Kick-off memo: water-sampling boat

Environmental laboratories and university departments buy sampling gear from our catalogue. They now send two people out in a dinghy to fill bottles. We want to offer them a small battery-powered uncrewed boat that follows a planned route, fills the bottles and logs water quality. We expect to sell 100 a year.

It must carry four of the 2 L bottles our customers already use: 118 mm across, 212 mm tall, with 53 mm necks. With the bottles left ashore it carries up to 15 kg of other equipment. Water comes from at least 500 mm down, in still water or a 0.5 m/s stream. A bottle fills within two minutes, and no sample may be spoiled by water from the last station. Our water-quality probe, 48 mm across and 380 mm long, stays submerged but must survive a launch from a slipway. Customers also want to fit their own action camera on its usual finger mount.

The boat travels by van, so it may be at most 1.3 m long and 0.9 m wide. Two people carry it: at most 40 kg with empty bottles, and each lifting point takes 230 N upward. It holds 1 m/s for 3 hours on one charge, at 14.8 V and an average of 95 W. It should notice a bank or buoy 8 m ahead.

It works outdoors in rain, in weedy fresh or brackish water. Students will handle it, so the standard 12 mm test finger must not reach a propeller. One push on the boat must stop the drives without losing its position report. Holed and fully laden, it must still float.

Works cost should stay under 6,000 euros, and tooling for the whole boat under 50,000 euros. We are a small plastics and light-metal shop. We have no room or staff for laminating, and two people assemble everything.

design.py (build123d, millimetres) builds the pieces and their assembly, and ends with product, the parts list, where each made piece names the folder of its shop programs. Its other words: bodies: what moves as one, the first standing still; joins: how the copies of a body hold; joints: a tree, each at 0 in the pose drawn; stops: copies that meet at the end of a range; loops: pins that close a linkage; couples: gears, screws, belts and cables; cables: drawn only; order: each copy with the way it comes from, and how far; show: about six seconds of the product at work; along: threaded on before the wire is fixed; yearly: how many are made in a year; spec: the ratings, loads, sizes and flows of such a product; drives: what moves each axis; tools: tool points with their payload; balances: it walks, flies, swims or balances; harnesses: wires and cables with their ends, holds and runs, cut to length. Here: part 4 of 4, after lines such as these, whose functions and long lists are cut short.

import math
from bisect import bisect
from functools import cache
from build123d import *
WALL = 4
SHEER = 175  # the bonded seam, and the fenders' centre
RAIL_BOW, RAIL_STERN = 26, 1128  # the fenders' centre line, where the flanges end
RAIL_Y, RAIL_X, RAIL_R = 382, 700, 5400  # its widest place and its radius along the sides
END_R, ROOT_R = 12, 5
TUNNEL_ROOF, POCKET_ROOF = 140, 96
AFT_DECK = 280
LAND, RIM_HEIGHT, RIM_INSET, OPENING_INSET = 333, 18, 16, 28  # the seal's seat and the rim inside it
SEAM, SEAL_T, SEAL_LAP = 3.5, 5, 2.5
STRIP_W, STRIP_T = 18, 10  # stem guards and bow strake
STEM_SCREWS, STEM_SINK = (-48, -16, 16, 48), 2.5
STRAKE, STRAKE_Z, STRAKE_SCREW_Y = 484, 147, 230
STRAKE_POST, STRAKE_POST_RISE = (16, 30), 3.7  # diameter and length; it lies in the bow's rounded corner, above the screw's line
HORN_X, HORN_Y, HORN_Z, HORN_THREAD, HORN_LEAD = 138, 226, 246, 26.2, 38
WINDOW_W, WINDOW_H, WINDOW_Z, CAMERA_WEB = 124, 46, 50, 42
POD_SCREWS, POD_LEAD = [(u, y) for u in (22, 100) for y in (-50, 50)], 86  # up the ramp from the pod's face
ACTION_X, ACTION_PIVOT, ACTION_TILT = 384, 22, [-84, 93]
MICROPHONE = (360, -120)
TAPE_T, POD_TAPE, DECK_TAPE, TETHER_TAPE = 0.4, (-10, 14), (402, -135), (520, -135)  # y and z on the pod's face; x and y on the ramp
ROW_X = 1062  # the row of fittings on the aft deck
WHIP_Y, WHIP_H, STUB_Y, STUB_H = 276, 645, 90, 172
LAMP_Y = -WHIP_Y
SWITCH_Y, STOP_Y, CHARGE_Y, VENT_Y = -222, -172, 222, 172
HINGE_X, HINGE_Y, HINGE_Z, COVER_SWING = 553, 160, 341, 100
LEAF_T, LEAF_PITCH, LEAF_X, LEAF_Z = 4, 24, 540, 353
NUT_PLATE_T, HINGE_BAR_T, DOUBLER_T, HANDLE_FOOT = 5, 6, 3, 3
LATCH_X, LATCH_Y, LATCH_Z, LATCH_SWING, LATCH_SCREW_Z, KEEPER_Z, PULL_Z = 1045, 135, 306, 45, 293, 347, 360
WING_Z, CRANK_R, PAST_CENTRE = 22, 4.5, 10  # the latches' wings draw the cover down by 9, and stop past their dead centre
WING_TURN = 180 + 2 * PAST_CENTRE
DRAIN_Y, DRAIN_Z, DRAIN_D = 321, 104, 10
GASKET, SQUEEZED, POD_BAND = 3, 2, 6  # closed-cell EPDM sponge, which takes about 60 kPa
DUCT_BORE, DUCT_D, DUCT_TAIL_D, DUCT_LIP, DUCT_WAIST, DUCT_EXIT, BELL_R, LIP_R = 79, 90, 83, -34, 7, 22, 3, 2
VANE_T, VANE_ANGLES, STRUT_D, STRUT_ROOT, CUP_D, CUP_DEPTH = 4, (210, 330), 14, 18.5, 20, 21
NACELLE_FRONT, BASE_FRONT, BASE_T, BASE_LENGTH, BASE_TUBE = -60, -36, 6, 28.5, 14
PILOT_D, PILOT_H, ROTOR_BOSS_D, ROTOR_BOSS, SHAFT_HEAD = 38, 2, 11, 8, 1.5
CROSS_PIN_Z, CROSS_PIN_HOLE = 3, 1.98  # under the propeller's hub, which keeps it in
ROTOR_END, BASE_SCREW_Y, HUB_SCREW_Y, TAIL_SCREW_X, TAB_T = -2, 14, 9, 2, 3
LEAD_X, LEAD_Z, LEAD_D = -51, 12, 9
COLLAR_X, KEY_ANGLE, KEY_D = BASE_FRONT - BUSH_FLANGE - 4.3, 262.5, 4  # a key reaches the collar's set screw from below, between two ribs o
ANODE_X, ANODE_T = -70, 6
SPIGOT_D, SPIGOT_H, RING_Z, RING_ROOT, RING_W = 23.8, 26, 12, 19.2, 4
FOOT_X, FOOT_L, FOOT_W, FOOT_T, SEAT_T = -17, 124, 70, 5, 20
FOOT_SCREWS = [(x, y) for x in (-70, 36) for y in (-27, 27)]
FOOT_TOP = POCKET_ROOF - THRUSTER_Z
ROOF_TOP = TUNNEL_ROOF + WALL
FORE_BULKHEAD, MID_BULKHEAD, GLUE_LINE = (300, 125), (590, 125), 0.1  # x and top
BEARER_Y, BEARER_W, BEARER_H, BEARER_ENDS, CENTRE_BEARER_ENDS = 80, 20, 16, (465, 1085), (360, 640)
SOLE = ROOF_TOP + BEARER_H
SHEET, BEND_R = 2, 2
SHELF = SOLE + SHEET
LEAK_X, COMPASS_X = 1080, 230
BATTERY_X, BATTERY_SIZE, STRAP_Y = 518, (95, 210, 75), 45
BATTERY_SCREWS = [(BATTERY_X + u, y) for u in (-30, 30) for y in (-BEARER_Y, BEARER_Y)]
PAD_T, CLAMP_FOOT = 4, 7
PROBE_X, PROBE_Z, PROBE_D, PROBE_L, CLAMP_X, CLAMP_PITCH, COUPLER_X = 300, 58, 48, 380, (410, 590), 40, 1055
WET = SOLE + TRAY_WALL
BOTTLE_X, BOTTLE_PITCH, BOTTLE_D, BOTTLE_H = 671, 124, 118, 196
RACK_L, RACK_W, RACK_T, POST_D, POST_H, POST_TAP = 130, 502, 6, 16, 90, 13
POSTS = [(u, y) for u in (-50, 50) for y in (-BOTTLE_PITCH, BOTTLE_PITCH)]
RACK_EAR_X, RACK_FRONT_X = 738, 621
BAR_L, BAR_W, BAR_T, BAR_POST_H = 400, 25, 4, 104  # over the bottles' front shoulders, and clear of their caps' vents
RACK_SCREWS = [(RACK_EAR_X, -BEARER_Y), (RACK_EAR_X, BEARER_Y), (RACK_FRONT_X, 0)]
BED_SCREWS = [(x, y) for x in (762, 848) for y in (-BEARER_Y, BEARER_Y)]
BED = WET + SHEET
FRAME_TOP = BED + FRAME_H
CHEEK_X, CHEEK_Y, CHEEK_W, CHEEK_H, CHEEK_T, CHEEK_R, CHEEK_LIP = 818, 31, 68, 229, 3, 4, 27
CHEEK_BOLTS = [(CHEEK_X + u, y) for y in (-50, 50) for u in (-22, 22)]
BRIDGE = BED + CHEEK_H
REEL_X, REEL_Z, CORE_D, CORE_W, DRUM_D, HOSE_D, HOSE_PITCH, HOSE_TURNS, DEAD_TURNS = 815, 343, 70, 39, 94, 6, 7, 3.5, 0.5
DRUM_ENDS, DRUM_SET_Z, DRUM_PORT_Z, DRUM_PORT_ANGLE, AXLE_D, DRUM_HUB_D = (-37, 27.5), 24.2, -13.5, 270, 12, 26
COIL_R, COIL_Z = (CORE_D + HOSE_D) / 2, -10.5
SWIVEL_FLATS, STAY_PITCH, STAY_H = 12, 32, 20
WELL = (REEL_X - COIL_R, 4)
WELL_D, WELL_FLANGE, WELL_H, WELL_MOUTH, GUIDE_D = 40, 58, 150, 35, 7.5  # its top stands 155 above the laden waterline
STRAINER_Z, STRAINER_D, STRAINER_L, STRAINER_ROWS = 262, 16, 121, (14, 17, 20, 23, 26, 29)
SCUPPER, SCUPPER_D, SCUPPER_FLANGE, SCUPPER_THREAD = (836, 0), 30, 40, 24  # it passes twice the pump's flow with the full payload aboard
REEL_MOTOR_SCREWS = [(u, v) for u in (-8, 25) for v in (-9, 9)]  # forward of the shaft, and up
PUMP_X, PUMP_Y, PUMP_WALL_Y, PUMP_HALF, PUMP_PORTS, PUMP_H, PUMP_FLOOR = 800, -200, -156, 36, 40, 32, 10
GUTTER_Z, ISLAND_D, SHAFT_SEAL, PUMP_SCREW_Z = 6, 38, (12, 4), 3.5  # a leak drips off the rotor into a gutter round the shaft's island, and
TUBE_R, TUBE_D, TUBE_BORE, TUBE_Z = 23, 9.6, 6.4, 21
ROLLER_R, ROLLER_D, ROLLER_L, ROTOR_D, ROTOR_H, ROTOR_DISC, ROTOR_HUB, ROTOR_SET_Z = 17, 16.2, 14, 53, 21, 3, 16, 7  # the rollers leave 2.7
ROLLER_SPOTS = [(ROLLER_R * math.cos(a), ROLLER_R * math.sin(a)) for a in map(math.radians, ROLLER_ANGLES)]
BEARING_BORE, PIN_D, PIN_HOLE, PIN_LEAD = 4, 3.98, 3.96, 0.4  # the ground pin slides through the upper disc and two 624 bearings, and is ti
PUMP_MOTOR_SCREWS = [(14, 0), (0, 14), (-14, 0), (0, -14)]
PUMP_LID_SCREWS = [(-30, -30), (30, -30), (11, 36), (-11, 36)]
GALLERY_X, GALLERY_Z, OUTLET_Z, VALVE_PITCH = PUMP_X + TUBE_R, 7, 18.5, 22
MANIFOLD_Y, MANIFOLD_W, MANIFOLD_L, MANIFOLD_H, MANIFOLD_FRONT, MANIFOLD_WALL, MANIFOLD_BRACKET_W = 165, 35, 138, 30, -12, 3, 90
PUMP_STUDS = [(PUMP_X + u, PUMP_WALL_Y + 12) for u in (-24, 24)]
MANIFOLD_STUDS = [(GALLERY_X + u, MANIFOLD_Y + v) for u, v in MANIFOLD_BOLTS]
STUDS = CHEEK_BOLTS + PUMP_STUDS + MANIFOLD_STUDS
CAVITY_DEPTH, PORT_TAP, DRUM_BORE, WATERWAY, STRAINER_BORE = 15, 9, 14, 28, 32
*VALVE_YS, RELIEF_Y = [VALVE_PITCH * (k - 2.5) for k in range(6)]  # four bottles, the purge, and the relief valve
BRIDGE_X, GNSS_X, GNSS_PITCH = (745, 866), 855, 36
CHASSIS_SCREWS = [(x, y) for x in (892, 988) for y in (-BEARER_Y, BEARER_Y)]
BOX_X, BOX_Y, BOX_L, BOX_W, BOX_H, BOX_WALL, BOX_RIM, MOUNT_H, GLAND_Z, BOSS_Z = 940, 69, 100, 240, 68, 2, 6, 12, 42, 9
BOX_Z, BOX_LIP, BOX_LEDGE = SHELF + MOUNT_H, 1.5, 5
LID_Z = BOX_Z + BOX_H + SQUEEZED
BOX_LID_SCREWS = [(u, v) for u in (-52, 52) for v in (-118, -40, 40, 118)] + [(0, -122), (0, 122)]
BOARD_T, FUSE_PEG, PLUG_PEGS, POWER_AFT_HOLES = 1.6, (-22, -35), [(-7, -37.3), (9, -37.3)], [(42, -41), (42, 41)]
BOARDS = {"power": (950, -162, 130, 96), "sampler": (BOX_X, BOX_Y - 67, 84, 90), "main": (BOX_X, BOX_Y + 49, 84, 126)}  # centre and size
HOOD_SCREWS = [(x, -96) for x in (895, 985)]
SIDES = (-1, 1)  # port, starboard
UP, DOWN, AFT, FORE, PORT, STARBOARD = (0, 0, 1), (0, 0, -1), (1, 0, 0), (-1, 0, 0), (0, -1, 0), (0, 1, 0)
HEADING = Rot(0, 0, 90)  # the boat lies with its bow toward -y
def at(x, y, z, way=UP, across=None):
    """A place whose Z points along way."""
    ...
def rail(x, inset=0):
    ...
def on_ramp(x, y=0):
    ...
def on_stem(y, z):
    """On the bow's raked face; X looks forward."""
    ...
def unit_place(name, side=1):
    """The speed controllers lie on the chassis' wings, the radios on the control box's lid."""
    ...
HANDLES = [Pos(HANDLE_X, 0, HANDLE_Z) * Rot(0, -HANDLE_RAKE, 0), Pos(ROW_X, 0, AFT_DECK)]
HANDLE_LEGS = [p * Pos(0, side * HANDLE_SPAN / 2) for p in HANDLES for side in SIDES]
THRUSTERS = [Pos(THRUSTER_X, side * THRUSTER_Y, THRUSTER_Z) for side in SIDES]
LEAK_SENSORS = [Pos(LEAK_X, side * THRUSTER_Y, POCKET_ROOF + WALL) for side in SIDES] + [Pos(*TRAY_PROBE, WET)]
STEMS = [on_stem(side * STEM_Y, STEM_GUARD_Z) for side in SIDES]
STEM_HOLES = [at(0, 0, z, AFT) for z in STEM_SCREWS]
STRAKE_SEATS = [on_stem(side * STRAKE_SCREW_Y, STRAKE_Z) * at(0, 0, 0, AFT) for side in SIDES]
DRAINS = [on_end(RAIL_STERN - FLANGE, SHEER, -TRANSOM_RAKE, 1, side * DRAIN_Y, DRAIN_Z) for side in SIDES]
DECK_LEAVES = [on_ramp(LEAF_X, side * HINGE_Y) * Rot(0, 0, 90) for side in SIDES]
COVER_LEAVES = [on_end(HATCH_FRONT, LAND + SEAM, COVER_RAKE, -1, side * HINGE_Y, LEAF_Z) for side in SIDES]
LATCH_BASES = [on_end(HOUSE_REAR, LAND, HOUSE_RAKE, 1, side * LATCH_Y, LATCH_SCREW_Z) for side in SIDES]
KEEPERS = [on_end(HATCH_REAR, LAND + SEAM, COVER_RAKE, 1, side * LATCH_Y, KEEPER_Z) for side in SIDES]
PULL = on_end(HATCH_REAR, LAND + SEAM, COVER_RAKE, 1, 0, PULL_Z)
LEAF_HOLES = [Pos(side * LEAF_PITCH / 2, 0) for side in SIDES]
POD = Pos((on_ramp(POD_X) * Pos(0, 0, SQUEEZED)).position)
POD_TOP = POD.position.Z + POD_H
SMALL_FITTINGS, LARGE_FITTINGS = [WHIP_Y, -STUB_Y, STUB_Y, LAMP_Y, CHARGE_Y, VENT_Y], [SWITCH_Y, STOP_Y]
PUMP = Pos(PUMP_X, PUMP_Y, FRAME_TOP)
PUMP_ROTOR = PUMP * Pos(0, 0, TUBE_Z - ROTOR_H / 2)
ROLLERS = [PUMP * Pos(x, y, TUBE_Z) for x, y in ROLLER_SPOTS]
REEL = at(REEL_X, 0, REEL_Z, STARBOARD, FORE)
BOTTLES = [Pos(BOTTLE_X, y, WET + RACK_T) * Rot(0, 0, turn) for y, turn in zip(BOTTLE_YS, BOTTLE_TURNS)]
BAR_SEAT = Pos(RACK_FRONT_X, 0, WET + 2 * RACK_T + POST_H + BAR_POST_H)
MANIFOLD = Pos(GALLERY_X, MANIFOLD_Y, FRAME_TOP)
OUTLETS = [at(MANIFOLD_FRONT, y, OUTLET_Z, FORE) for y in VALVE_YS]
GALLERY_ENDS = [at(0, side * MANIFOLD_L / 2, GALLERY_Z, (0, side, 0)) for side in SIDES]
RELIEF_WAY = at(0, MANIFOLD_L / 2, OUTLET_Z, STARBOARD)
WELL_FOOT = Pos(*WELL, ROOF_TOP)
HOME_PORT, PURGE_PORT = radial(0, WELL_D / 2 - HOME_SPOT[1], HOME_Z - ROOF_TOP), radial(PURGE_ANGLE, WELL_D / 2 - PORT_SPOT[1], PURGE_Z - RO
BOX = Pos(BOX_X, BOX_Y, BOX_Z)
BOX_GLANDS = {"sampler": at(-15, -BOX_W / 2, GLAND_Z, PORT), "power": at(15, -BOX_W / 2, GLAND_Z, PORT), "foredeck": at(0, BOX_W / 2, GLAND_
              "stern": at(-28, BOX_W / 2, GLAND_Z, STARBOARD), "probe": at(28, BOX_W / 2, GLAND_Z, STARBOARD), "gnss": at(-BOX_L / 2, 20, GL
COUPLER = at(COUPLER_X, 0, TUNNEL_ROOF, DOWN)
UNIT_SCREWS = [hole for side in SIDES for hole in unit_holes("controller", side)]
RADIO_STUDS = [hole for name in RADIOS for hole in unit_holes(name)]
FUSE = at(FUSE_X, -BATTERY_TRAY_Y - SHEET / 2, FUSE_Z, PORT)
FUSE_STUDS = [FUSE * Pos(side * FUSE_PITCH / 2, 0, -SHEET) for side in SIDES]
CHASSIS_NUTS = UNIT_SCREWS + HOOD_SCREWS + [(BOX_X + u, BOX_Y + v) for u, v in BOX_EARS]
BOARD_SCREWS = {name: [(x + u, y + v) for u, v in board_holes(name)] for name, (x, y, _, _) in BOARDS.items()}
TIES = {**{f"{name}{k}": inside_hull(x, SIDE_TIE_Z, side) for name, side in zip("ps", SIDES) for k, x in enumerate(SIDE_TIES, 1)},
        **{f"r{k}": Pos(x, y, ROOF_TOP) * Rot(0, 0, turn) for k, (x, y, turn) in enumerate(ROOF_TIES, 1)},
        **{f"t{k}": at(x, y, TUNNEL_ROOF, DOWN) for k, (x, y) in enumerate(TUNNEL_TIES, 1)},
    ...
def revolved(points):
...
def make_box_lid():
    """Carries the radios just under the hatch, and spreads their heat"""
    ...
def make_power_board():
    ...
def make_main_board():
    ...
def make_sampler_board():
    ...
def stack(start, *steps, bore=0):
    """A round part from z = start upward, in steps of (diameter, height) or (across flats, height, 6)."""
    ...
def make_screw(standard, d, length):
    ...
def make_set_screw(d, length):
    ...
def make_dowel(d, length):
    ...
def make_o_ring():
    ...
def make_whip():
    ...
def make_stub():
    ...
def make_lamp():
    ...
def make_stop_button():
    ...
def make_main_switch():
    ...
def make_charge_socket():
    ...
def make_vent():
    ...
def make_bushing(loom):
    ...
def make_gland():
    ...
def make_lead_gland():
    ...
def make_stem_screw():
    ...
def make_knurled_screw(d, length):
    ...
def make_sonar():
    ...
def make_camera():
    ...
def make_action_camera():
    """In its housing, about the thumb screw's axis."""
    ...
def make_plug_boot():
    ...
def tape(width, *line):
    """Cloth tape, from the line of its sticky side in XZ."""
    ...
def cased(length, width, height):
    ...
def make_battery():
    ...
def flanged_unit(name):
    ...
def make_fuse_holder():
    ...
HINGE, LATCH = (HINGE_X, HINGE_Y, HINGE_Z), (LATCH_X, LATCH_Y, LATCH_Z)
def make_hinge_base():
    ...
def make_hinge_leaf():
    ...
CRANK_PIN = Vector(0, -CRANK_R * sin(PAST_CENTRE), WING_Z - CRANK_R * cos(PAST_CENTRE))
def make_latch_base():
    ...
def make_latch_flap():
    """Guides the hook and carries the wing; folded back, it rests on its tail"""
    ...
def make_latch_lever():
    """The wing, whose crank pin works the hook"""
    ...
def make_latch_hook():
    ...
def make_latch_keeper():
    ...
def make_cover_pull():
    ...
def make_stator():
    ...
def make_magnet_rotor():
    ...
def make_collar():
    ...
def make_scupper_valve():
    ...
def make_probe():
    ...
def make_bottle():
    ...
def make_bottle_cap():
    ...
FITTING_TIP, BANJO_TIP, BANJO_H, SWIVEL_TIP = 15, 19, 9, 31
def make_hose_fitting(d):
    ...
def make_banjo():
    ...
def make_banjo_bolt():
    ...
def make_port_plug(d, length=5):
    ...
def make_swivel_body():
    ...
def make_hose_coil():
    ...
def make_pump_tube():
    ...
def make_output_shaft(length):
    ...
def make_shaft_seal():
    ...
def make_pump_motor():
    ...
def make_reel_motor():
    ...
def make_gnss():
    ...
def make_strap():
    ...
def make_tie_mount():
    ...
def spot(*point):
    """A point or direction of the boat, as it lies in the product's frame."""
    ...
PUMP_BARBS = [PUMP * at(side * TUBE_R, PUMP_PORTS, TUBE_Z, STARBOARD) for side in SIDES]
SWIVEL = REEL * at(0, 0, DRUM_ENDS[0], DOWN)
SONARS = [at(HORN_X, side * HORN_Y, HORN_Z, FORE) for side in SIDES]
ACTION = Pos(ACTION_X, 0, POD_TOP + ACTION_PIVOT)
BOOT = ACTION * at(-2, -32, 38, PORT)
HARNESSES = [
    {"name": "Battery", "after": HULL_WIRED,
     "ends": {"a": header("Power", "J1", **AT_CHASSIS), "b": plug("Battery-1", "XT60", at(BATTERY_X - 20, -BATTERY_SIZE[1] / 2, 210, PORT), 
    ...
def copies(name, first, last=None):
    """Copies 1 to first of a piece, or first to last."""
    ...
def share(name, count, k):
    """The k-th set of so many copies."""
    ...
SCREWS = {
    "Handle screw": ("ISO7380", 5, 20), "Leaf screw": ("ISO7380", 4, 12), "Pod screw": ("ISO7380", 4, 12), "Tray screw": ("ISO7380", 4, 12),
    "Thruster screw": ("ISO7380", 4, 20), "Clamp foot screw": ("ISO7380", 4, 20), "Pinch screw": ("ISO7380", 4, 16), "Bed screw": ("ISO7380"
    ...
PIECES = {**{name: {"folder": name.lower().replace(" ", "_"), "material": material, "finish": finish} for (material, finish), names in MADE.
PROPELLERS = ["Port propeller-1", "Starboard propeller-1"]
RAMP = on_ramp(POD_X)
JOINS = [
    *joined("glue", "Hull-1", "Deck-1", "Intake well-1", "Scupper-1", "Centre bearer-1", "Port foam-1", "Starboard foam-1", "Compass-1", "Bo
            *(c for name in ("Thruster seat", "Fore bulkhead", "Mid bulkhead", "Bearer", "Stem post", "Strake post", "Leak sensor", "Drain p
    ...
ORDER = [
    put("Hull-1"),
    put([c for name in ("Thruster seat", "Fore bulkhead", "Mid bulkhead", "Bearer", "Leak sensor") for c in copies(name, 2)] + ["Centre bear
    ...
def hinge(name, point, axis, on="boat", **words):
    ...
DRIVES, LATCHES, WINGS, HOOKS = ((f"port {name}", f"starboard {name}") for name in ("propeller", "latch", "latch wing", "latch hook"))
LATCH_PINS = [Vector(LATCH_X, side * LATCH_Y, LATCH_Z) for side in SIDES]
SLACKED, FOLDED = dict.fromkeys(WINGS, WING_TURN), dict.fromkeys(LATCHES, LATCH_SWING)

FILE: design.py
LANYARD = [(ACTION * Pos(15, -20, 22), AFT), *[(on_ramp(*TETHER_TAPE) * Pos(0, v, 1.2), PORT) for v in (22, -55)],
           (on_ramp(530, -215) * Pos(0, 0, 1.5), RAMP.x_axis.direction), (on_ramp(LEAF_X, -HINGE_Y - 21) * Pos(0, 0, 2), STARBOARD)]  # the action camera's tether
REEL_RANGE = 360 * (HOSE_TURNS - DEAD_TURNS)
PAY_OUT = math.radians(COIL_R)  # mm of hose a degree

product = {
    "name": "ESM30 uncrewed water-sampling survey boat",
    "yearly": 100,
    "pieces": PIECES,
    "bodies": {
        "boat": ["Hull-1"],
        **{name: [PROPELLERS[k - 1], f"Magnet rotor-{k}", f"Propeller shaft-{k}", f"Rotor pin-{k}", f"Shaft collar-{k}", f"Collar set screw-{k}", *share("Hub screw", 2, k)] for k, name in enumerate(DRIVES, 1)},
        "pump": ["Pump rotor-1", "Pump motor shaft-1", "Hub set screw-1", *copies("Roller pin", 3), *copies("Roller spacer", 3), *copies("Roller inner ring", 6)],
        **{f"roller {k}": [f"Pump roller-{k}", *share("Roller outer ring", 2, k)] for k in (1, 2, 3)},
        "reel": ["Reel drum-1", "Reel motor shaft-1", "Drum set screw-1", "Banjo-1", "Banjo bolt-1", "Intake hose-1", "Swivel stem-1"],  # the coil unwinds as the intake sinks
        "intake": ["Strainer-1", "Hose fitting-7"],
        "action camera": ["Action camera-1", "Plug boot-1"],
        "cover": ["Cover-1", *copies("Hinge leaf", 2), *copies("Latch keeper", 2), "Cover pull-1", "Hinge bar-2", *copies("Nut plate", 3, 5), *copies("Leaf screw", 9, 18)],
        **{name: [f"Latch {part}-{k}"] for part, names in (("flap", LATCHES), ("lever", WINGS), ("hook", HOOKS)) for k, name in enumerate(names, 1)}},
    "joins": JOINS,
    "joints": [
        *[hinge(name, place.position, AFT) for name, place in zip(DRIVES, THRUSTERS)],
        hinge("pump", PUMP.position, UP), *[hinge(f"roller {k}", place.position, UP, "pump") for k, place in enumerate(ROLLERS, 1)],  # the tube turns the rollers
        hinge("reel", REEL.position, PORT, range=[0, REEL_RANGE]),
        {"name": "intake", "type": "cord", "on": "boat", "moves": "intake", "at": spot(*WELL, ROOF_TOP + WELL_H), "axis": DOWN, "range": [0, REEL_RANGE * PAY_OUT]},
        *[joint for k, (latch, wing, hook, pin) in enumerate(zip(LATCHES, WINGS, HOOKS, LATCH_PINS), 1) for joint in (
            hinge(latch, pin, STARBOARD, range=[0, LATCH_SWING], after={wing: WING_TURN}, holds_by="hand"),
            hinge(wing, pin + (0, 0, WING_Z), AFT, latch, range=[0, WING_TURN], holds_by=[f"Latch flap-{k}", f"Latch lever-{k}"]),
            {"name": hook, "type": "slide", "on": latch, "moves": hook, "at": spot(pin + CRANK_PIN), "axis": UP})],
        hinge("action camera", ACTION.position, STARBOARD, range=ACTION_TILT, holds_by=["Camera foot-1", "Action camera-1"]),  # the thumb screw is slackened to set it
        hinge("cover", (HINGE_X, 0, HINGE_Z), PORT, range=[0, COVER_SWING], after={**SLACKED, **FOLDED}, holds_by=["Hinge base-1", "Hinge leaf-1"])],  # both hinges hold and stop it
    "stops": [{"joint": "cover", "at": COVER_SWING, "between": ["Cover-1", "Hinge base-1"]}, {"joint": "cover", "at": 0, "between": ["Cover-1", "Cover seal-1"]},
              *[{"joint": "action camera", "at": angle, "between": ["Action camera-1", "Camera foot-1"]} for angle in ACTION_TILT],
              *[{"joint": names[k - 1], "at": angle, "between": [f"Latch {part}-{k}" for part in parts]} for k in (1, 2) for names, angle, *parts in (
                  (LATCHES, 0, "hook", "keeper"), (LATCHES, LATCH_SWING, "flap", "base"), (WINGS, 0, "lever", "hook"), (WINGS, WING_TURN, "lever", "hook"))]],
    "loops": [{"between": [hook, wing], "type": "slot", "at": spot(pin + CRANK_PIN), "axis": spot(AFT), "along": spot(STARBOARD)} for wing, hook, pin in zip(WINGS, HOOKS, LATCH_PINS)],
    "couples": [{"follows": "intake", "drive": "reel", "ratio": PAY_OUT, "drum": "Reel drum-1"}],
    "cables": [{"d": HOSE_D, "finish": "#e8dcc0 rubber",  # the intake hose's free end
                "through": [["boat", spot(WELL[0], COIL_Z + HOSE_PITCH * HOSE_TURNS, REEL_Z), DOWN], ["boat", spot(*WELL, ROOF_TOP + WELL_H), DOWN], ["intake", spot(*WELL, STRAINER_Z + FITTING_TIP), DOWN]]},
               {"d": 2, "finish": "#f0641e fabric", "through": [["boat" if k else "action camera", spot(place.position), spot(way)] for k, (place, way) in enumerate(LANYARD)]}],
    "drives": [
        *[{"joint": name, "by": [f"Stator-{k}", f"Magnet rotor-{k}"], "rated": 0.35, "peak": 0.6, "speed": 18000} for k, name in enumerate(DRIVES, 1)],  # about 36 N of thrust each
        {"joint": "pump", "by": ["Pump motor-1", "Pump motor shaft-1"], "rated": 0.45, "peak": 0.85, "speed": 1800},  # peak: at the bridge's limit of 3.2 A
        {"joint": "reel", "by": ["Reel motor-1", "Reel motor shaft-1"], "rated": 1, "peak": 2, "speed": 120}],
    "tools": [{"on": "Wet tray-1", "at": spot(BOTTLE_X, 0, WET), "payload_kg": 15}],
    "balances": True,  # it floats
    "harnesses": HARNESSES,
    "order": ORDER,
    "show": [
        {"move": {DRIVES[0]: 1440, DRIVES[1]: -1440}, "seconds": 1, "steady": True},
        {"move": SLACKED, "seconds": 0.3}, {"move": FOLDED, "seconds": 0.2}, {"move": {"cover": 90}, "seconds": 0.8},
        {"move": {"reel": 720}, "seconds": 1}, {"move": {"pump": 1080, **{f"roller {k}": -3240 for k in (1, 2, 3)}}, "seconds": 1.2, "steady": True},
        {"move": {"reel": 0, "cover": 0}, "seconds": 1}, {"move": dict.fromkeys(LATCHES, 0), "seconds": 0.2},
        {"move": {**dict.fromkeys(WINGS, 0), DRIVES[0]: 2520, DRIVES[1]: -360}, "seconds": 0.8}],
    "spec": {"size": [800, 1150, None], "grams": 31000, "volts": 14.8, "watts": 95, "run_hours": 3, "use": "outdoor, wet",
             "loads": [{"on": handle, "newtons": 230, "way": UP} for handle in copies("Handle", 2)],
             "flows": [{"of": "water", "bar": 0.5, "bore": 3, "in": spot(*WELL, STRAINER_Z - PORT_TAP), "out": spot(GALLERY_X, MANIFOLD_Y, FRAME_TOP + GALLERY_Z)}]}}  # it goes on through a valve to its bottle

if __name__ == "__main__":
    def at_each(piece, places):
        return [HEADING * place * piece for place in places]

    def screws(name, places):
        return at_each(make_screw(*SCREWS[name]), places)

    def in_thrusters(*places):
        return [thruster * place for thruster in THRUSTERS for place in places]

    def level(spots, z, way=UP):
        return [at(x, y, z, way) for x, y in spots]

    def both_rails(x):
        return [Pos(x, side * rail(x), SHEER) * Rot(90 - 90 * side, 0, 0) for side in SIDES]

    def aft_deck(*ys):
        return [Pos(ROW_X, y, AFT_DECK) for y in ys]

    inner = at(0, 0, -WALL, DOWN)
    leaves = [*DECK_LEAVES, *LATCH_BASES, *COVER_LEAVES, *KEEPERS, PULL]
    hinges, latches = ([Pos(x, side * y, z) for side in SIDES] for x, y, z in (HINGE, LATCH))
    box_glands = [BOX * place for place in BOX_GLANDS.values()]
    bearings = [roller * Pos(0, 0, z) for roller in ROLLERS for z in (-ROLLER_L / 2, ROLLER_L / 2 - BEARING_W)]
    reel_motor = at(REEL_X, CHEEK_Y + CHEEK_T, REEL_Z, PORT, FORE)
    stay_posts = [at(REEL_X + side * STAY_PITCH / 2, -CHEEK_Y, REEL_Z, PORT) for side in SIDES]
    collar = at(COLLAR_X, 0, 0, AFT) * Rot(0, 0, KEY_ANGLE)
    small_insert, large_insert = stack(-4, (4, 4), bore=3), stack(-6, (5, 6), bore=4)
    clinch_nut, lock_nut = stack(-0.9, (5.4, 0.9), (7.9, 2), bore=4), stack(0, (7, 3.2, 6), (6.4, 1.8), bore=4)
    unit_studs = level(RADIO_STUDS, LID_Z) + FUSE_STUDS
    assembly = Compound(children=[
        HEADING * make_hull(),  # Hull-1
        HEADING * make_deck(),  # Deck-1
        HEADING * make_cover(),  # Cover-1
        HEADING * Pos(0, 0, LAND) * make_cover_seal(),  # Cover seal-1
        *at_each(make_fore_bulkhead(), [at(FORE_BULKHEAD[0] + (1 - side) * WALL / 2, 0, 0, (side, 0, 0), (0, side, 0)) for side in SIDES]),  # Fore bulkhead
        *at_each(make_mid_bulkhead(), [at(MID_BULKHEAD[0] + (1 - side) * WALL / 2, 0, 0, (side, 0, 0), (0, side, 0)) for side in SIDES]),  # Mid bulkhead
        HEADING * hull_foam(-1),  # Port foam-1
        HEADING * hull_foam(1),  # Starboard foam-1
        *at_each(make_bearer(), [Pos(0, side * BEARER_Y, ROOF_TOP) for side in SIDES]),  # Bearer
        HEADING * Pos(0, 0, ROOF_TOP) * make_centre_bearer(),  # Centre bearer-1
        *at_each(stack(-10, (6, 10), bore=5), level(RACK_SCREWS, SOLE) + [BAR_SEAT]),  # Rack insert
        HEADING * at(RAIL_BOW, 0, SHEER, STARBOARD, FORE) * make_bow_fender(),  # Bow fender-1
        HEADING * at(RAIL_STERN, 0, SHEER, PORT) * make_stern_fender(),  # Stern fender-1
        *at_each(make_side_fender(), both_rails(RAIL_X)),  # Side fender
        *at_each(make_bow_cap(), both_rails(RAIL_BOW)),  # Bow cap
        *at_each(make_stern_cap(), both_rails(RAIL_STERN)),  # Stern cap
        *at_each(make_stem_guard(), STEMS),  # Stem guard
        *at_each(make_stem_post(), [stem * Pos(-WALL, 0) for stem in STEMS]),  # Stem post
        *at_each(make_stem_screw(), [stem * Pos(STRIP_T - STEM_SINK, 0) * place for stem in STEMS for place in STEM_HOLES] + [seat * Pos(0, 0, STRIP_T - STEM_SINK) for seat in STRAKE_SEATS]),  # Stem screw
        *at_each(make_strake_post(), [seat * Pos(0, STRAKE_POST_RISE, -END_R - GLUE_LINE) for seat in STRAKE_SEATS]),  # Strake post
        HEADING * on_stem(0, STRAKE_Z) * Rot(90, 0, 0) * make_bow_strake(),  # Bow strake-1
        *at_each(stack(-9, (DRAIN_D - 0.15, 9), (16, 2), (11, 5, 6)), DRAINS),  # Drain plug
        *at_each(make_handle(), [place * Pos(0, 0, HANDLE_FOOT) for place in HANDLES]),  # Handle
        *at_each(make_handle_foot(), HANDLE_LEGS),  # Handle foot
        HEADING * HANDLES[0] * inner * Rot(0, 0, 90) * make_handle_plate(),  # Handle plate-1
        HEADING * Pos(ROW_X, 0, AFT_DECK - WALL - DOUBLER_T) * Rot(0, 0, 90) * make_stern_doubler(),  # Stern doubler-1
        *screws("Handle screw", [place * inner * Pos(0, 0, plate) for place, plate in zip(HANDLE_LEGS, (SHEET, SHEET, DOUBLER_T, DOUBLER_T))]),  # Handle screw
        HEADING * Pos(HORN_X, -HORN_Y, HORN_Z) * make_port_fairing(),  # Port fairing-1
        HEADING * Pos(HORN_X, HORN_Y, HORN_Z) * make_starboard_fairing(),  # Starboard fairing-1
        *at_each(make_sonar(), SONARS),  # Obstacle sensor
        HEADING * RAMP * make_pod_gasket(),  # Pod gasket-1
        HEADING * POD * make_camera_pod(),  # Camera pod-1
        *at_each(large_insert, [RAMP * place for place in level(POD_SCREWS, SQUEEZED, DOWN)]),  # Pod insert
        *screws("Pod screw", [RAMP * place for place in level(POD_SCREWS, -WALL, DOWN)]),  # Pod screw
        HEADING * POD * at(0, 0, WINDOW_Z, AFT) * make_camera_window(),  # Camera window-1
        HEADING * POD * at(CAMERA_WEB, 0, WINDOW_Z, FORE) * make_camera(),  # Camera-1
        *at_each(small_insert, [POD * at(CAMERA_WEB, side * 21, WINDOW_Z, FORE) for side in SIDES]),  # Camera insert
        *screws("Camera screw", [POD * at(CAMERA_WEB - 4, side * 21, WINDOW_Z, FORE) for side in SIDES]),  # Camera screw
        HEADING * Pos(ACTION_X, 0, POD_TOP) * make_camera_foot(),  # Camera foot-1
        HEADING * ACTION * make_action_camera(),  # Action camera-1
        HEADING * ACTION * at(0, -7.8, 0, PORT) * stack(-21, (5, 21), (10, 24), (18, 12, 6)),  # Thumb screw-1
        HEADING * ACTION * at(0, 7.8, 0, STARBOARD) * stack(0, (8, 4.7, 6), bore=5),  # Thumb nut-1
        HEADING * BOOT * make_plug_boot(),  # Plug boot-1
        HEADING * on_ramp(*MICROPHONE) * cased(40, 22, 12),  # Microphone-1
        HEADING * POD * at(0, *POD_TAPE, FORE) * tape(24, (-36, 3.3), (-18, 3.3), (-8, 0), (36, 0)),  # Pod tape-1
        HEADING * on_ramp(*DECK_TAPE) * tape(64, (-12, 0), (12, 0)),  # Deck tape-1
        HEADING * on_ramp(*TETHER_TAPE) * tape(34, (-12, 0), (-6, 0), (-1.5, 2.4), (1.5, 2.4), (6, 0), (12, 0)),  # Tether tape-1
        *at_each(make_whip(), aft_deck(WHIP_Y)),  # Whip antenna
        *at_each(make_stub(), aft_deck(-STUB_Y, STUB_Y)),  # Stub antenna
        *at_each(make_lamp(), aft_deck(LAMP_Y)),  # Warning lamp
        *at_each(make_stop_button(), aft_deck(STOP_Y)),  # Stop button
        *at_each(make_main_switch(), aft_deck(SWITCH_Y)),  # Main switch
        *at_each(make_charge_socket(), aft_deck(CHARGE_Y)),  # Charge socket
        *at_each(make_vent(), aft_deck(VENT_Y)),  # Vent
        *at_each(stack(0, (20, 5, 6), bore=16), [p * inner * Pos(0, 0, DOUBLER_T) for p in aft_deck(*SMALL_FITTINGS)] + [p * at(0, 0, -BOX_WALL, DOWN) for p in box_glands] + [COUPLER * inner]),  # Panel nut
        *at_each(stack(0, (27, 5, 6), bore=22), [p * inner * Pos(0, 0, DOUBLER_T) for p in aft_deck(*LARGE_FITTINGS)]),  # Switch nut
        *at_each(make_hinge_base(), hinges),  # Hinge base
        *at_each(make_hinge_leaf(), hinges),  # Hinge leaf
        *at_each(make_latch_base(), latches),  # Latch base
        *at_each(make_latch_flap(), latches),  # Latch flap
        *at_each(make_latch_lever(), latches),  # Latch lever
        *at_each(make_latch_hook(), latches),  # Latch hook
        *at_each(make_latch_keeper(), latches),  # Latch keeper
        HEADING * PULL * make_cover_pull(),  # Cover pull-1
        *at_each(make_nut_plate(), [place * inner for place in [*LATCH_BASES, *KEEPERS, PULL]]),  # Nut plate
        *at_each(make_hinge_bar(), [Pos(0, HINGE_Y) * places[0] * inner for places in (DECK_LEAVES, COVER_LEAVES)]),  # Hinge bar
        *screws("Leaf screw", [place * hole * Pos(0, 0, LEAF_T) for place in leaves for hole in LEAF_HOLES]),  # Leaf screw
        *at_each(make_thruster_seat(), in_thrusters(Pos(0, 0, FOOT_TOP + WALL + GLUE_LINE))),  # Thruster seat
        *at_each(make_duct(), in_thrusters(at(0, 0, 0, AFT, UP))),  # Duct
        *at_each(make_nacelle(), in_thrusters(at(0, 0, 0, AFT))),  # Nacelle
        *at_each(make_vane(), in_thrusters(*[Rot(angle, 0, 0) * Pos(0, 0, -VANE_T / 2) for angle in VANE_ANGLES])),  # Vane
        *at_each(make_strut(), in_thrusters(Pos(LEAD_X, 0))),  # Strut
        *at_each(make_thruster_foot(), in_thrusters(Pos(0, 0, FOOT_TOP - FOOT_T))),  # Thruster foot
        *at_each(make_weed_guard(), THRUSTERS),  # Weed guard
        *at_each(make_tail_guard(), THRUSTERS),  # Tail guard
        *at_each(make_o_ring(), in_thrusters(Pos(LEAD_X, 0, FOOT_TOP + RING_Z))),  # Spigot O-ring
        *at_each(make_lead_gland(), in_thrusters(Pos(LEAD_X, 0, STRUT_TOP))),  # Lead gland
        *at_each(stack(0, (16, ANODE_T), bore=4.5), in_thrusters(at(ANODE_X, 0, FOOT_TOP - FOOT_T, DOWN))),  # Anode
        *screws("Anode screw", in_thrusters(at(ANODE_X, 0, FOOT_TOP - FOOT_T - ANODE_T, DOWN))),  # Anode screw
        *screws("Thruster screw", in_thrusters(*level(FOOT_SCREWS, FOOT_TOP - FOOT_T, DOWN))),  # Thruster screw
        *screws("Nose screw", in_thrusters(*[at(NACELLE_FRONT - 5, side * BASE_SCREW_Y, 0, FORE) for side in SIDES])),  # Nose screw
        *screws("Tail screw", in_thrusters(*[at(TAIL_SCREW_X, side * (DUCT_D / 2 + TAB_T), 0, (0, side, 0)) for side in SIDES])),  # Tail screw
        *at_each(make_motor_base(), in_thrusters(at(BASE_FRONT, 0, 0, AFT))),  # Motor base
        *at_each(make_sleeve_bearing(), in_thrusters(at(BASE_FRONT, 0, 0, AFT), at(BASE_FRONT + BASE_LENGTH, 0, 0, FORE))),  # Sleeve bearing
        *at_each(stack(0, (8.3, BASE_T), bore=6.8), in_thrusters(at(BASE_FRONT, 0, LEAD_Z, AFT))),  # Lead grommet
        *at_each(make_stator(), in_thrusters(at(BASE_FRONT + BASE_T + 3, 0, 0, AFT))),  # Stator
        *at_each(make_magnet_rotor(), in_thrusters(at(ROTOR_END, 0, 0, AFT))),  # Magnet rotor
        *at_each(make_propeller_shaft(), in_thrusters(at(ROTOR_END + ROTOR_BOSS, 0, 0, FORE))),  # Propeller shaft
        *at_each(make_dowel(2, 10), in_thrusters(Pos(ROTOR_END + CROSS_PIN_Z, 0, -5))),  # Rotor pin
        *at_each(make_collar(), in_thrusters(collar)),  # Shaft collar
        *at_each(make_set_screw(3, 4), in_thrusters(collar * at(JOURNAL_D / 2 + 4, 0, 0, AFT))),  # Collar set screw
        HEADING * THRUSTERS[0] * at(0, 0, 0, AFT) * make_port_propeller(),  # Port propeller-1
        HEADING * THRUSTERS[1] * at(0, 0, 0, AFT) * make_starboard_propeller(),  # Starboard propeller-1
        *screws("Hub screw", in_thrusters(*[at(ROTOR_END + 5, side * HUB_SCREW_Y, 0, AFT) for side in SIDES])),  # Hub screw
        *at_each(make_probe_clamp(), [Pos(x, 0, PROBE_Z) for x in CLAMP_X]),  # Probe clamp
        *screws("Clamp foot screw", [at(x + side * CLAMP_PITCH / 2, 0, TUNNEL_ROOF - CLAMP_FOOT, DOWN) for x in CLAMP_X for side in SIDES]),  # Clamp foot screw
        *at_each(large_insert, [at(x, 9, PROBE_Z - PROBE_D / 2 - 10, STARBOARD) for x in CLAMP_X]),  # Clamp insert
        *screws("Pinch screw", [at(x, -9, PROBE_Z - PROBE_D / 2 - 10, PORT) for x in CLAMP_X]),  # Pinch screw
        HEADING * at(PROBE_X, 0, PROBE_Z, AFT) * make_probe(),  # Water probe-1
        *at_each(cased(20, 20, 12), LEAK_SENSORS),  # Leak sensor
        HEADING * Pos(COMPASS_X, 0, ROOF_TOP) * cased(30, 30, 14),  # Compass-1
        *at_each(make_tie_mount(), TIES.values()),  # Tie mount
        HEADING * Pos(BATTERY_X, 0, SOLE) * Rot(0, 0, 90) * make_battery_tray(),  # Battery tray-1
        *screws("Tray screw", level(BATTERY_SCREWS, SHELF)),  # Tray screw
        HEADING * Pos(BATTERY_X, 0, SHELF) * make_battery_pad(),  # Battery pad-1
        HEADING * Pos(BATTERY_X, 0, SHELF + PAD_T) * make_battery(),  # Battery-1
        *at_each(make_strap(), [Pos(BATTERY_X, side * STRAP_Y, SOLE) for side in SIDES]),  # Battery strap
        HEADING * Pos(0, 0, SOLE) * make_chassis(),  # Chassis-1
        *screws("Chassis screw", level(CHASSIS_SCREWS, SHELF)),  # Chassis screw
        *at_each(clinch_nut, level(CHASSIS_NUTS, SOLE, DOWN)),  # Chassis nut
        *at_each(stack(0, (4.2, 10), bore=3), level(BOARD_SCREWS["power"], SOLE)),  # Standoff
        HEADING * Pos(*BOARDS["power"][:2], SOLE + 10) * make_power_board(),  # Power board-1
        HEADING * Pos(0, 0, SHELF) * make_power_hood(),  # Power hood-1
        *screws("Hood screw", level(HOOD_SCREWS, SHELF + 3)),  # Hood screw
        *at_each(flanged_unit("controller"), [unit_place("controller", side) for side in SIDES]),  # Speed controller
        HEADING * unit_place("receiver") * flanged_unit("receiver"),  # Remote receiver-1
        HEADING * unit_place("video") * flanged_unit("video"),  # Video transmitter-1
        HEADING * unit_place("radio") * flanged_unit("radio"),  # Telemetry radio-1
        HEADING * FUSE * make_fuse_holder(),  # Pack fuse-1
        *at_each(stack(0, (4, 12)), unit_studs),  # Unit stud
        *at_each(lock_nut, [stud * Pos(0, 0, SHEET + 3) for stud in unit_studs]),  # Unit nut
        *screws("Unit screw", level(UNIT_SCREWS, SHELF + 3)),  # Unit screw
        *at_each(revolved([(0, -6), (4, -6), (4, 0), (12, 0), (12, MOUNT_H), (4, MOUNT_H), (4, MOUNT_H - 5), (0, MOUNT_H - 5)]), level(CHASSIS_NUTS[-4:], SHELF)),  # Rubber mount
        HEADING * BOX * make_control_box(),  # Control box-1
        *screws("Box screw", level(CHASSIS_NUTS[-4:], BOX_Z + 4)),  # Box screw
        *at_each(small_insert, [BOX * place for place in level(BOX_BOSSES, BOSS_Z) + level(BOX_LID_SCREWS, BOX_H)]),  # Box insert
        HEADING * Pos(*BOARDS["sampler"][:2], BOX_Z + BOSS_Z) * make_sampler_board(),  # Sampler board-1
        HEADING * Pos(*BOARDS["main"][:2], BOX_Z + BOSS_Z) * make_main_board(),  # Main board-1
        *screws("Board screw", level(BOARD_SCREWS["power"], SOLE + 10 + BOARD_T) + level(BOARD_SCREWS["sampler"] + BOARD_SCREWS["main"], BOX_Z + BOSS_Z + BOARD_T)),  # Board screw
        HEADING * BOX * BOX_GLANDS["sampler"] * make_bushing("sampler"),  # Sampler bushing-1
        HEADING * BOX * BOX_GLANDS["power"] * make_bushing("power"),  # Power bushing-1
        HEADING * BOX * BOX_GLANDS["foredeck"] * make_bushing("foredeck"),  # Foredeck bushing-1
        HEADING * BOX * BOX_GLANDS["stern"] * make_bushing("stern"),  # Stern bushing-1
        HEADING * BOX * BOX_GLANDS["gnss"] * make_gland(),  # Small gland-1
        HEADING * BOX * BOX_GLANDS["probe"] * stack(-10, (16, 10), (20, 4, 6), (12, 10)),  # Probe socket-1
        HEADING * COUPLER * stack(-18, (12, 6), (16, 12), (20, 4, 6), (12, 10)),  # Probe coupler-1
        HEADING * BOX * Pos(0, 0, BOX_H) * make_box_gasket(),  # Box gasket-1
        HEADING * BOX * Pos(0, 0, BOX_H + SQUEEZED) * make_box_lid(),  # Box lid-1
        *screws("Lid screw", [BOX * place for place in level(BOX_LID_SCREWS, BOX_H + SQUEEZED + SHEET)]),  # Lid screw
        HEADING * WELL_FOOT * make_intake_well(),  # Intake well-1
        HEADING * WELL_FOOT * Pos(0, 0, WELL_COLLAR + SEAM - SEAL_T) * make_well_gasket(),  # Well gasket-1
        HEADING * WELL_FOOT * HOME_PORT * stack(-6, (12, 6), (17, 4, 6), (12, 25)),  # Home switch-1
        HEADING * Pos(*SCUPPER, ROOF_TOP) * make_scupper(),  # Scupper-1
        HEADING * Pos(*SCUPPER, SOLE - SEAM) * make_scupper_gasket(),  # Scupper gasket-1
        HEADING * at(*SCUPPER, TUNNEL_ROOF, DOWN) * make_scupper_valve(),  # Scupper valve-1
        HEADING * Pos(0, 0, SOLE) * make_wet_tray(),  # Wet tray-1
        HEADING * Pos(0, 0, WET) * make_sampler_bed(),  # Sampler bed-1

        *screws("Bed screw", level(BED_SCREWS, BED)),  # Bed screw
        *at_each(stack(0, (4, 12)), level(STUDS, WET)),  # Stud
        *at_each(lock_nut, level(CHEEK_BOLTS, BED + CHEEK_T) + level(PUMP_STUDS + MANIFOLD_STUDS, BED + SHEET)),  # Frame nut
        HEADING * Pos(CHEEK_X, -CHEEK_Y, BED) * Rot(0, 0, -90) * make_bush_cheek(),  # Bush cheek-1
        HEADING * Pos(CHEEK_X, CHEEK_Y, BED) * Rot(0, 0, 90) * make_motor_cheek(),  # Motor cheek-1
        *at_each(clinch_nut, level(CHEEK_BOLTS, BRIDGE - CHEEK_T, DOWN) + level(MANIFOLD_STUDS, FRAME_TOP - SHEET, DOWN)),  # Bridge nut
        HEADING * REEL * at(0, 0, -CHEEK_Y, DOWN) * revolved([(AXLE_D, -1), (18, -1), (18, 0), (14, 0), (14, CHEEK_T), (14.8, CHEEK_T), (13.6, CHEEK_T + 2), (AXLE_D, CHEEK_T + 2)]),  # Clip bearing-1
        *at_each(stack(-1.5, (12, 1.5), (10, CHEEK_T), (12, 1.5), bore=6.5), [at(GALLERY_X, side * CHEEK_Y, FRAME_TOP + GALLERY_Z, (0, side, 0)) for side in SIDES]),  # Hose grommet
        HEADING * reel_motor * make_reel_motor(),  # Reel motor-1
        HEADING * reel_motor * Rot(0, 0, 180) * make_output_shaft(17),  # Reel motor shaft-1
        *screws("Reel motor screw", [reel_motor * place for place in level(REEL_MOTOR_SCREWS, CHEEK_T)]),  # Reel motor screw
        HEADING * REEL * make_reel_drum(),  # Reel drum-1
        HEADING * REEL * make_hose_coil(),  # Intake hose-1
        HEADING * SWIVEL * stack(-6, (6, 6), (10, 4, 6), (6, 10), bore=3.2),  # Swivel stem-1
        HEADING * SWIVEL * Rot(0, 0, 30) * make_swivel_body(),  # Swivel body-1
        *at_each(stack(0, (4.2, STAY_H), bore=3), stay_posts),  # Stay standoff
        HEADING * at(REEL_X, -CHEEK_Y - STAY_H, REEL_Z, PORT) * make_swivel_stay(),  # Swivel stay-1
        *screws("Stay screw", [place * Pos(0, 0, STAY_H + SHEET) for place in stay_posts]),  # Stay screw
        HEADING * REEL * DRUM_PORT * make_banjo(),  # Banjo-1
        HEADING * REEL * DRUM_PORT * Pos(0, 0, BANJO_H) * make_banjo_bolt(),  # Banjo bolt-1
        HEADING * Pos(*WELL, STRAINER_Z) * make_strainer(),  # Strainer-1
        HEADING * Pos(PUMP_X, PUMP_WALL_Y, BED) * Rot(0, 0, -90) * make_pump_bracket(),  # Pump bracket-1
        HEADING * PUMP * Pos(0, 0, -SHEET) * make_pump_motor(),  # Pump motor-1
        HEADING * PUMP * Pos(0, 0, -SHEET) * make_output_shaft(25),  # Pump motor shaft-1
        HEADING * PUMP * make_pump_housing(),  # Pump housing-1
        HEADING * PUMP * Pos(0, 0, PUMP_FLOOR) * make_shaft_seal(),  # Shaft seal-1
        HEADING * PUMP * Pos(0, 0, PUMP_H) * make_pump_lid(),  # Pump lid-1
        *screws("Pump motor screw", [PUMP * place for place in level(PUMP_MOTOR_SCREWS, PUMP_SCREW_Z)]),  # Pump motor screw
        *at_each(make_knurled_screw(3, 10), [PUMP * place for place in level(PUMP_LID_SCREWS, PUMP_H + 4)]),  # Pump screw
        HEADING * PUMP_ROTOR * make_pump_rotor(),  # Pump rotor-1
        HEADING * PUMP_ROTOR * at(0, 7.5, ROTOR_SET_Z, STARBOARD) * make_set_screw(4, 5),  # Hub set screw-1
        HEADING * REEL * at(0, 12.5, DRUM_SET_Z, STARBOARD) * make_set_screw(4, 10),  # Drum set screw-1
        *at_each(make_pump_roller(), ROLLERS),  # Pump roller
        *at_each(make_roller_pin(), [PUMP_ROTOR * Pos(x, y) for x, y in ROLLER_SPOTS]),  # Roller pin
        *at_each(make_roller_spacer(), [roller * Pos(0, 0, SPACER_Z) for roller in ROLLERS]),  # Roller spacer
        *at_each(stack(-RING_PROUD, (6.9, BEARING_W + 2 * RING_PROUD), bore=BEARING_BORE), bearings),  # Roller inner ring
        *at_each(stack(0, (13, BEARING_W), bore=7.1), bearings),  # Roller outer ring
        HEADING * PUMP * Pos(0, 0, TUBE_Z) * make_pump_tube(),  # Pump tube-1
        *at_each(stack(-8, (TUBE_BORE + 0.4, 8), (13, 3), (9, 3), (10, FITTING_TIP - 6, 6), bore=3.2), PUMP_BARBS),  # Tube connector
        HEADING * Pos(GALLERY_X + MANIFOLD_WALL, MANIFOLD_Y, BED) * make_manifold_bracket(),  # Manifold bracket-1
        HEADING * MANIFOLD * make_manifold(),  # Manifold-1
        *screws("Manifold screw", level(MANIFOLD_STUDS, FRAME_TOP + MANIFOLD_H)),  # Manifold screw
        *at_each(stack(-15, (6, 8), (12, 7), (14, 5, 6), (19, 34), (8, 4, 6)), [MANIFOLD * Pos(0, y, MANIFOLD_H) for y in VALVE_YS]),  # Valve
        HEADING * MANIFOLD * Pos(0, RELIEF_Y, MANIFOLD_H) * stack(-15, (6, 8), (12, 7), (15, 20), (13, 6, 6)),  # Relief valve-1
        *at_each(make_hose_fitting(6), [MANIFOLD * place for place in OUTLETS] + [WELL_FOOT * PURGE_PORT, Pos(*WELL, STRAINER_Z)]),  # Hose fitting
        HEADING * MANIFOLD * GALLERY_ENDS[0] * make_hose_fitting(8),  # Inlet fitting-1
        HEADING * MANIFOLD * GALLERY_ENDS[1] * make_port_plug(8),  # Gallery plug-1
        HEADING * MANIFOLD * RELIEF_WAY * make_port_plug(6),  # Relief plug-1
        HEADING * Pos(0, 0, BRIDGE) * make_reel_bridge(),  # Reel bridge-1
        HEADING * Pos(GNSS_X, 0, BRIDGE + SHEET) * make_gnss(),  # GNSS receiver-1
        *screws("Bridge screw", level(CHEEK_BOLTS, BRIDGE + SHEET) + [at(GNSS_X, side * GNSS_PITCH / 2, BRIDGE, DOWN) for side in SIDES]),  # Bridge screw
        HEADING * Pos(BOTTLE_X, 0, WET) * make_rack_floor(),  # Rack floor-1
        *at_each(make_rack_post(), [Pos(BOTTLE_X + u, y, WET + RACK_T) for u, y in POSTS]),  # Rack post
        HEADING * Pos(BOTTLE_X, 0, WET + RACK_T + POST_H) * make_rack_top(),  # Rack top-1
        *screws("Rack floor screw", [at(BOTTLE_X + u, y, WET + 0.22, DOWN) for u, y in POSTS]),  # Rack floor screw
        *screws("Rack screw", [Pos(BOTTLE_X + u, y, WET + 2 * RACK_T + POST_H) for u, y in POSTS] + [at(RACK_FRONT_X, 0, WET + RACK_T + POST_H, DOWN)]),  # Rack screw
        *at_each(make_knurled_screw(5, 16), level(RACK_SCREWS, WET + RACK_T) + [BAR_SEAT * Pos(0, 0, BAR_T)]),  # Rack thumb screw
        HEADING * BAR_SEAT * Pos(0, 0, -BAR_POST_H) * make_bottle_post(),  # Bottle post-1
        HEADING * BAR_SEAT * Rot(0, 0, 90) * make_bottle_bar(),  # Bottle bar-1
        *at_each(make_bottle(), BOTTLES),  # Bottle
        *at_each(make_bottle_cap(), BOTTLES),  # Bottle cap
    ])
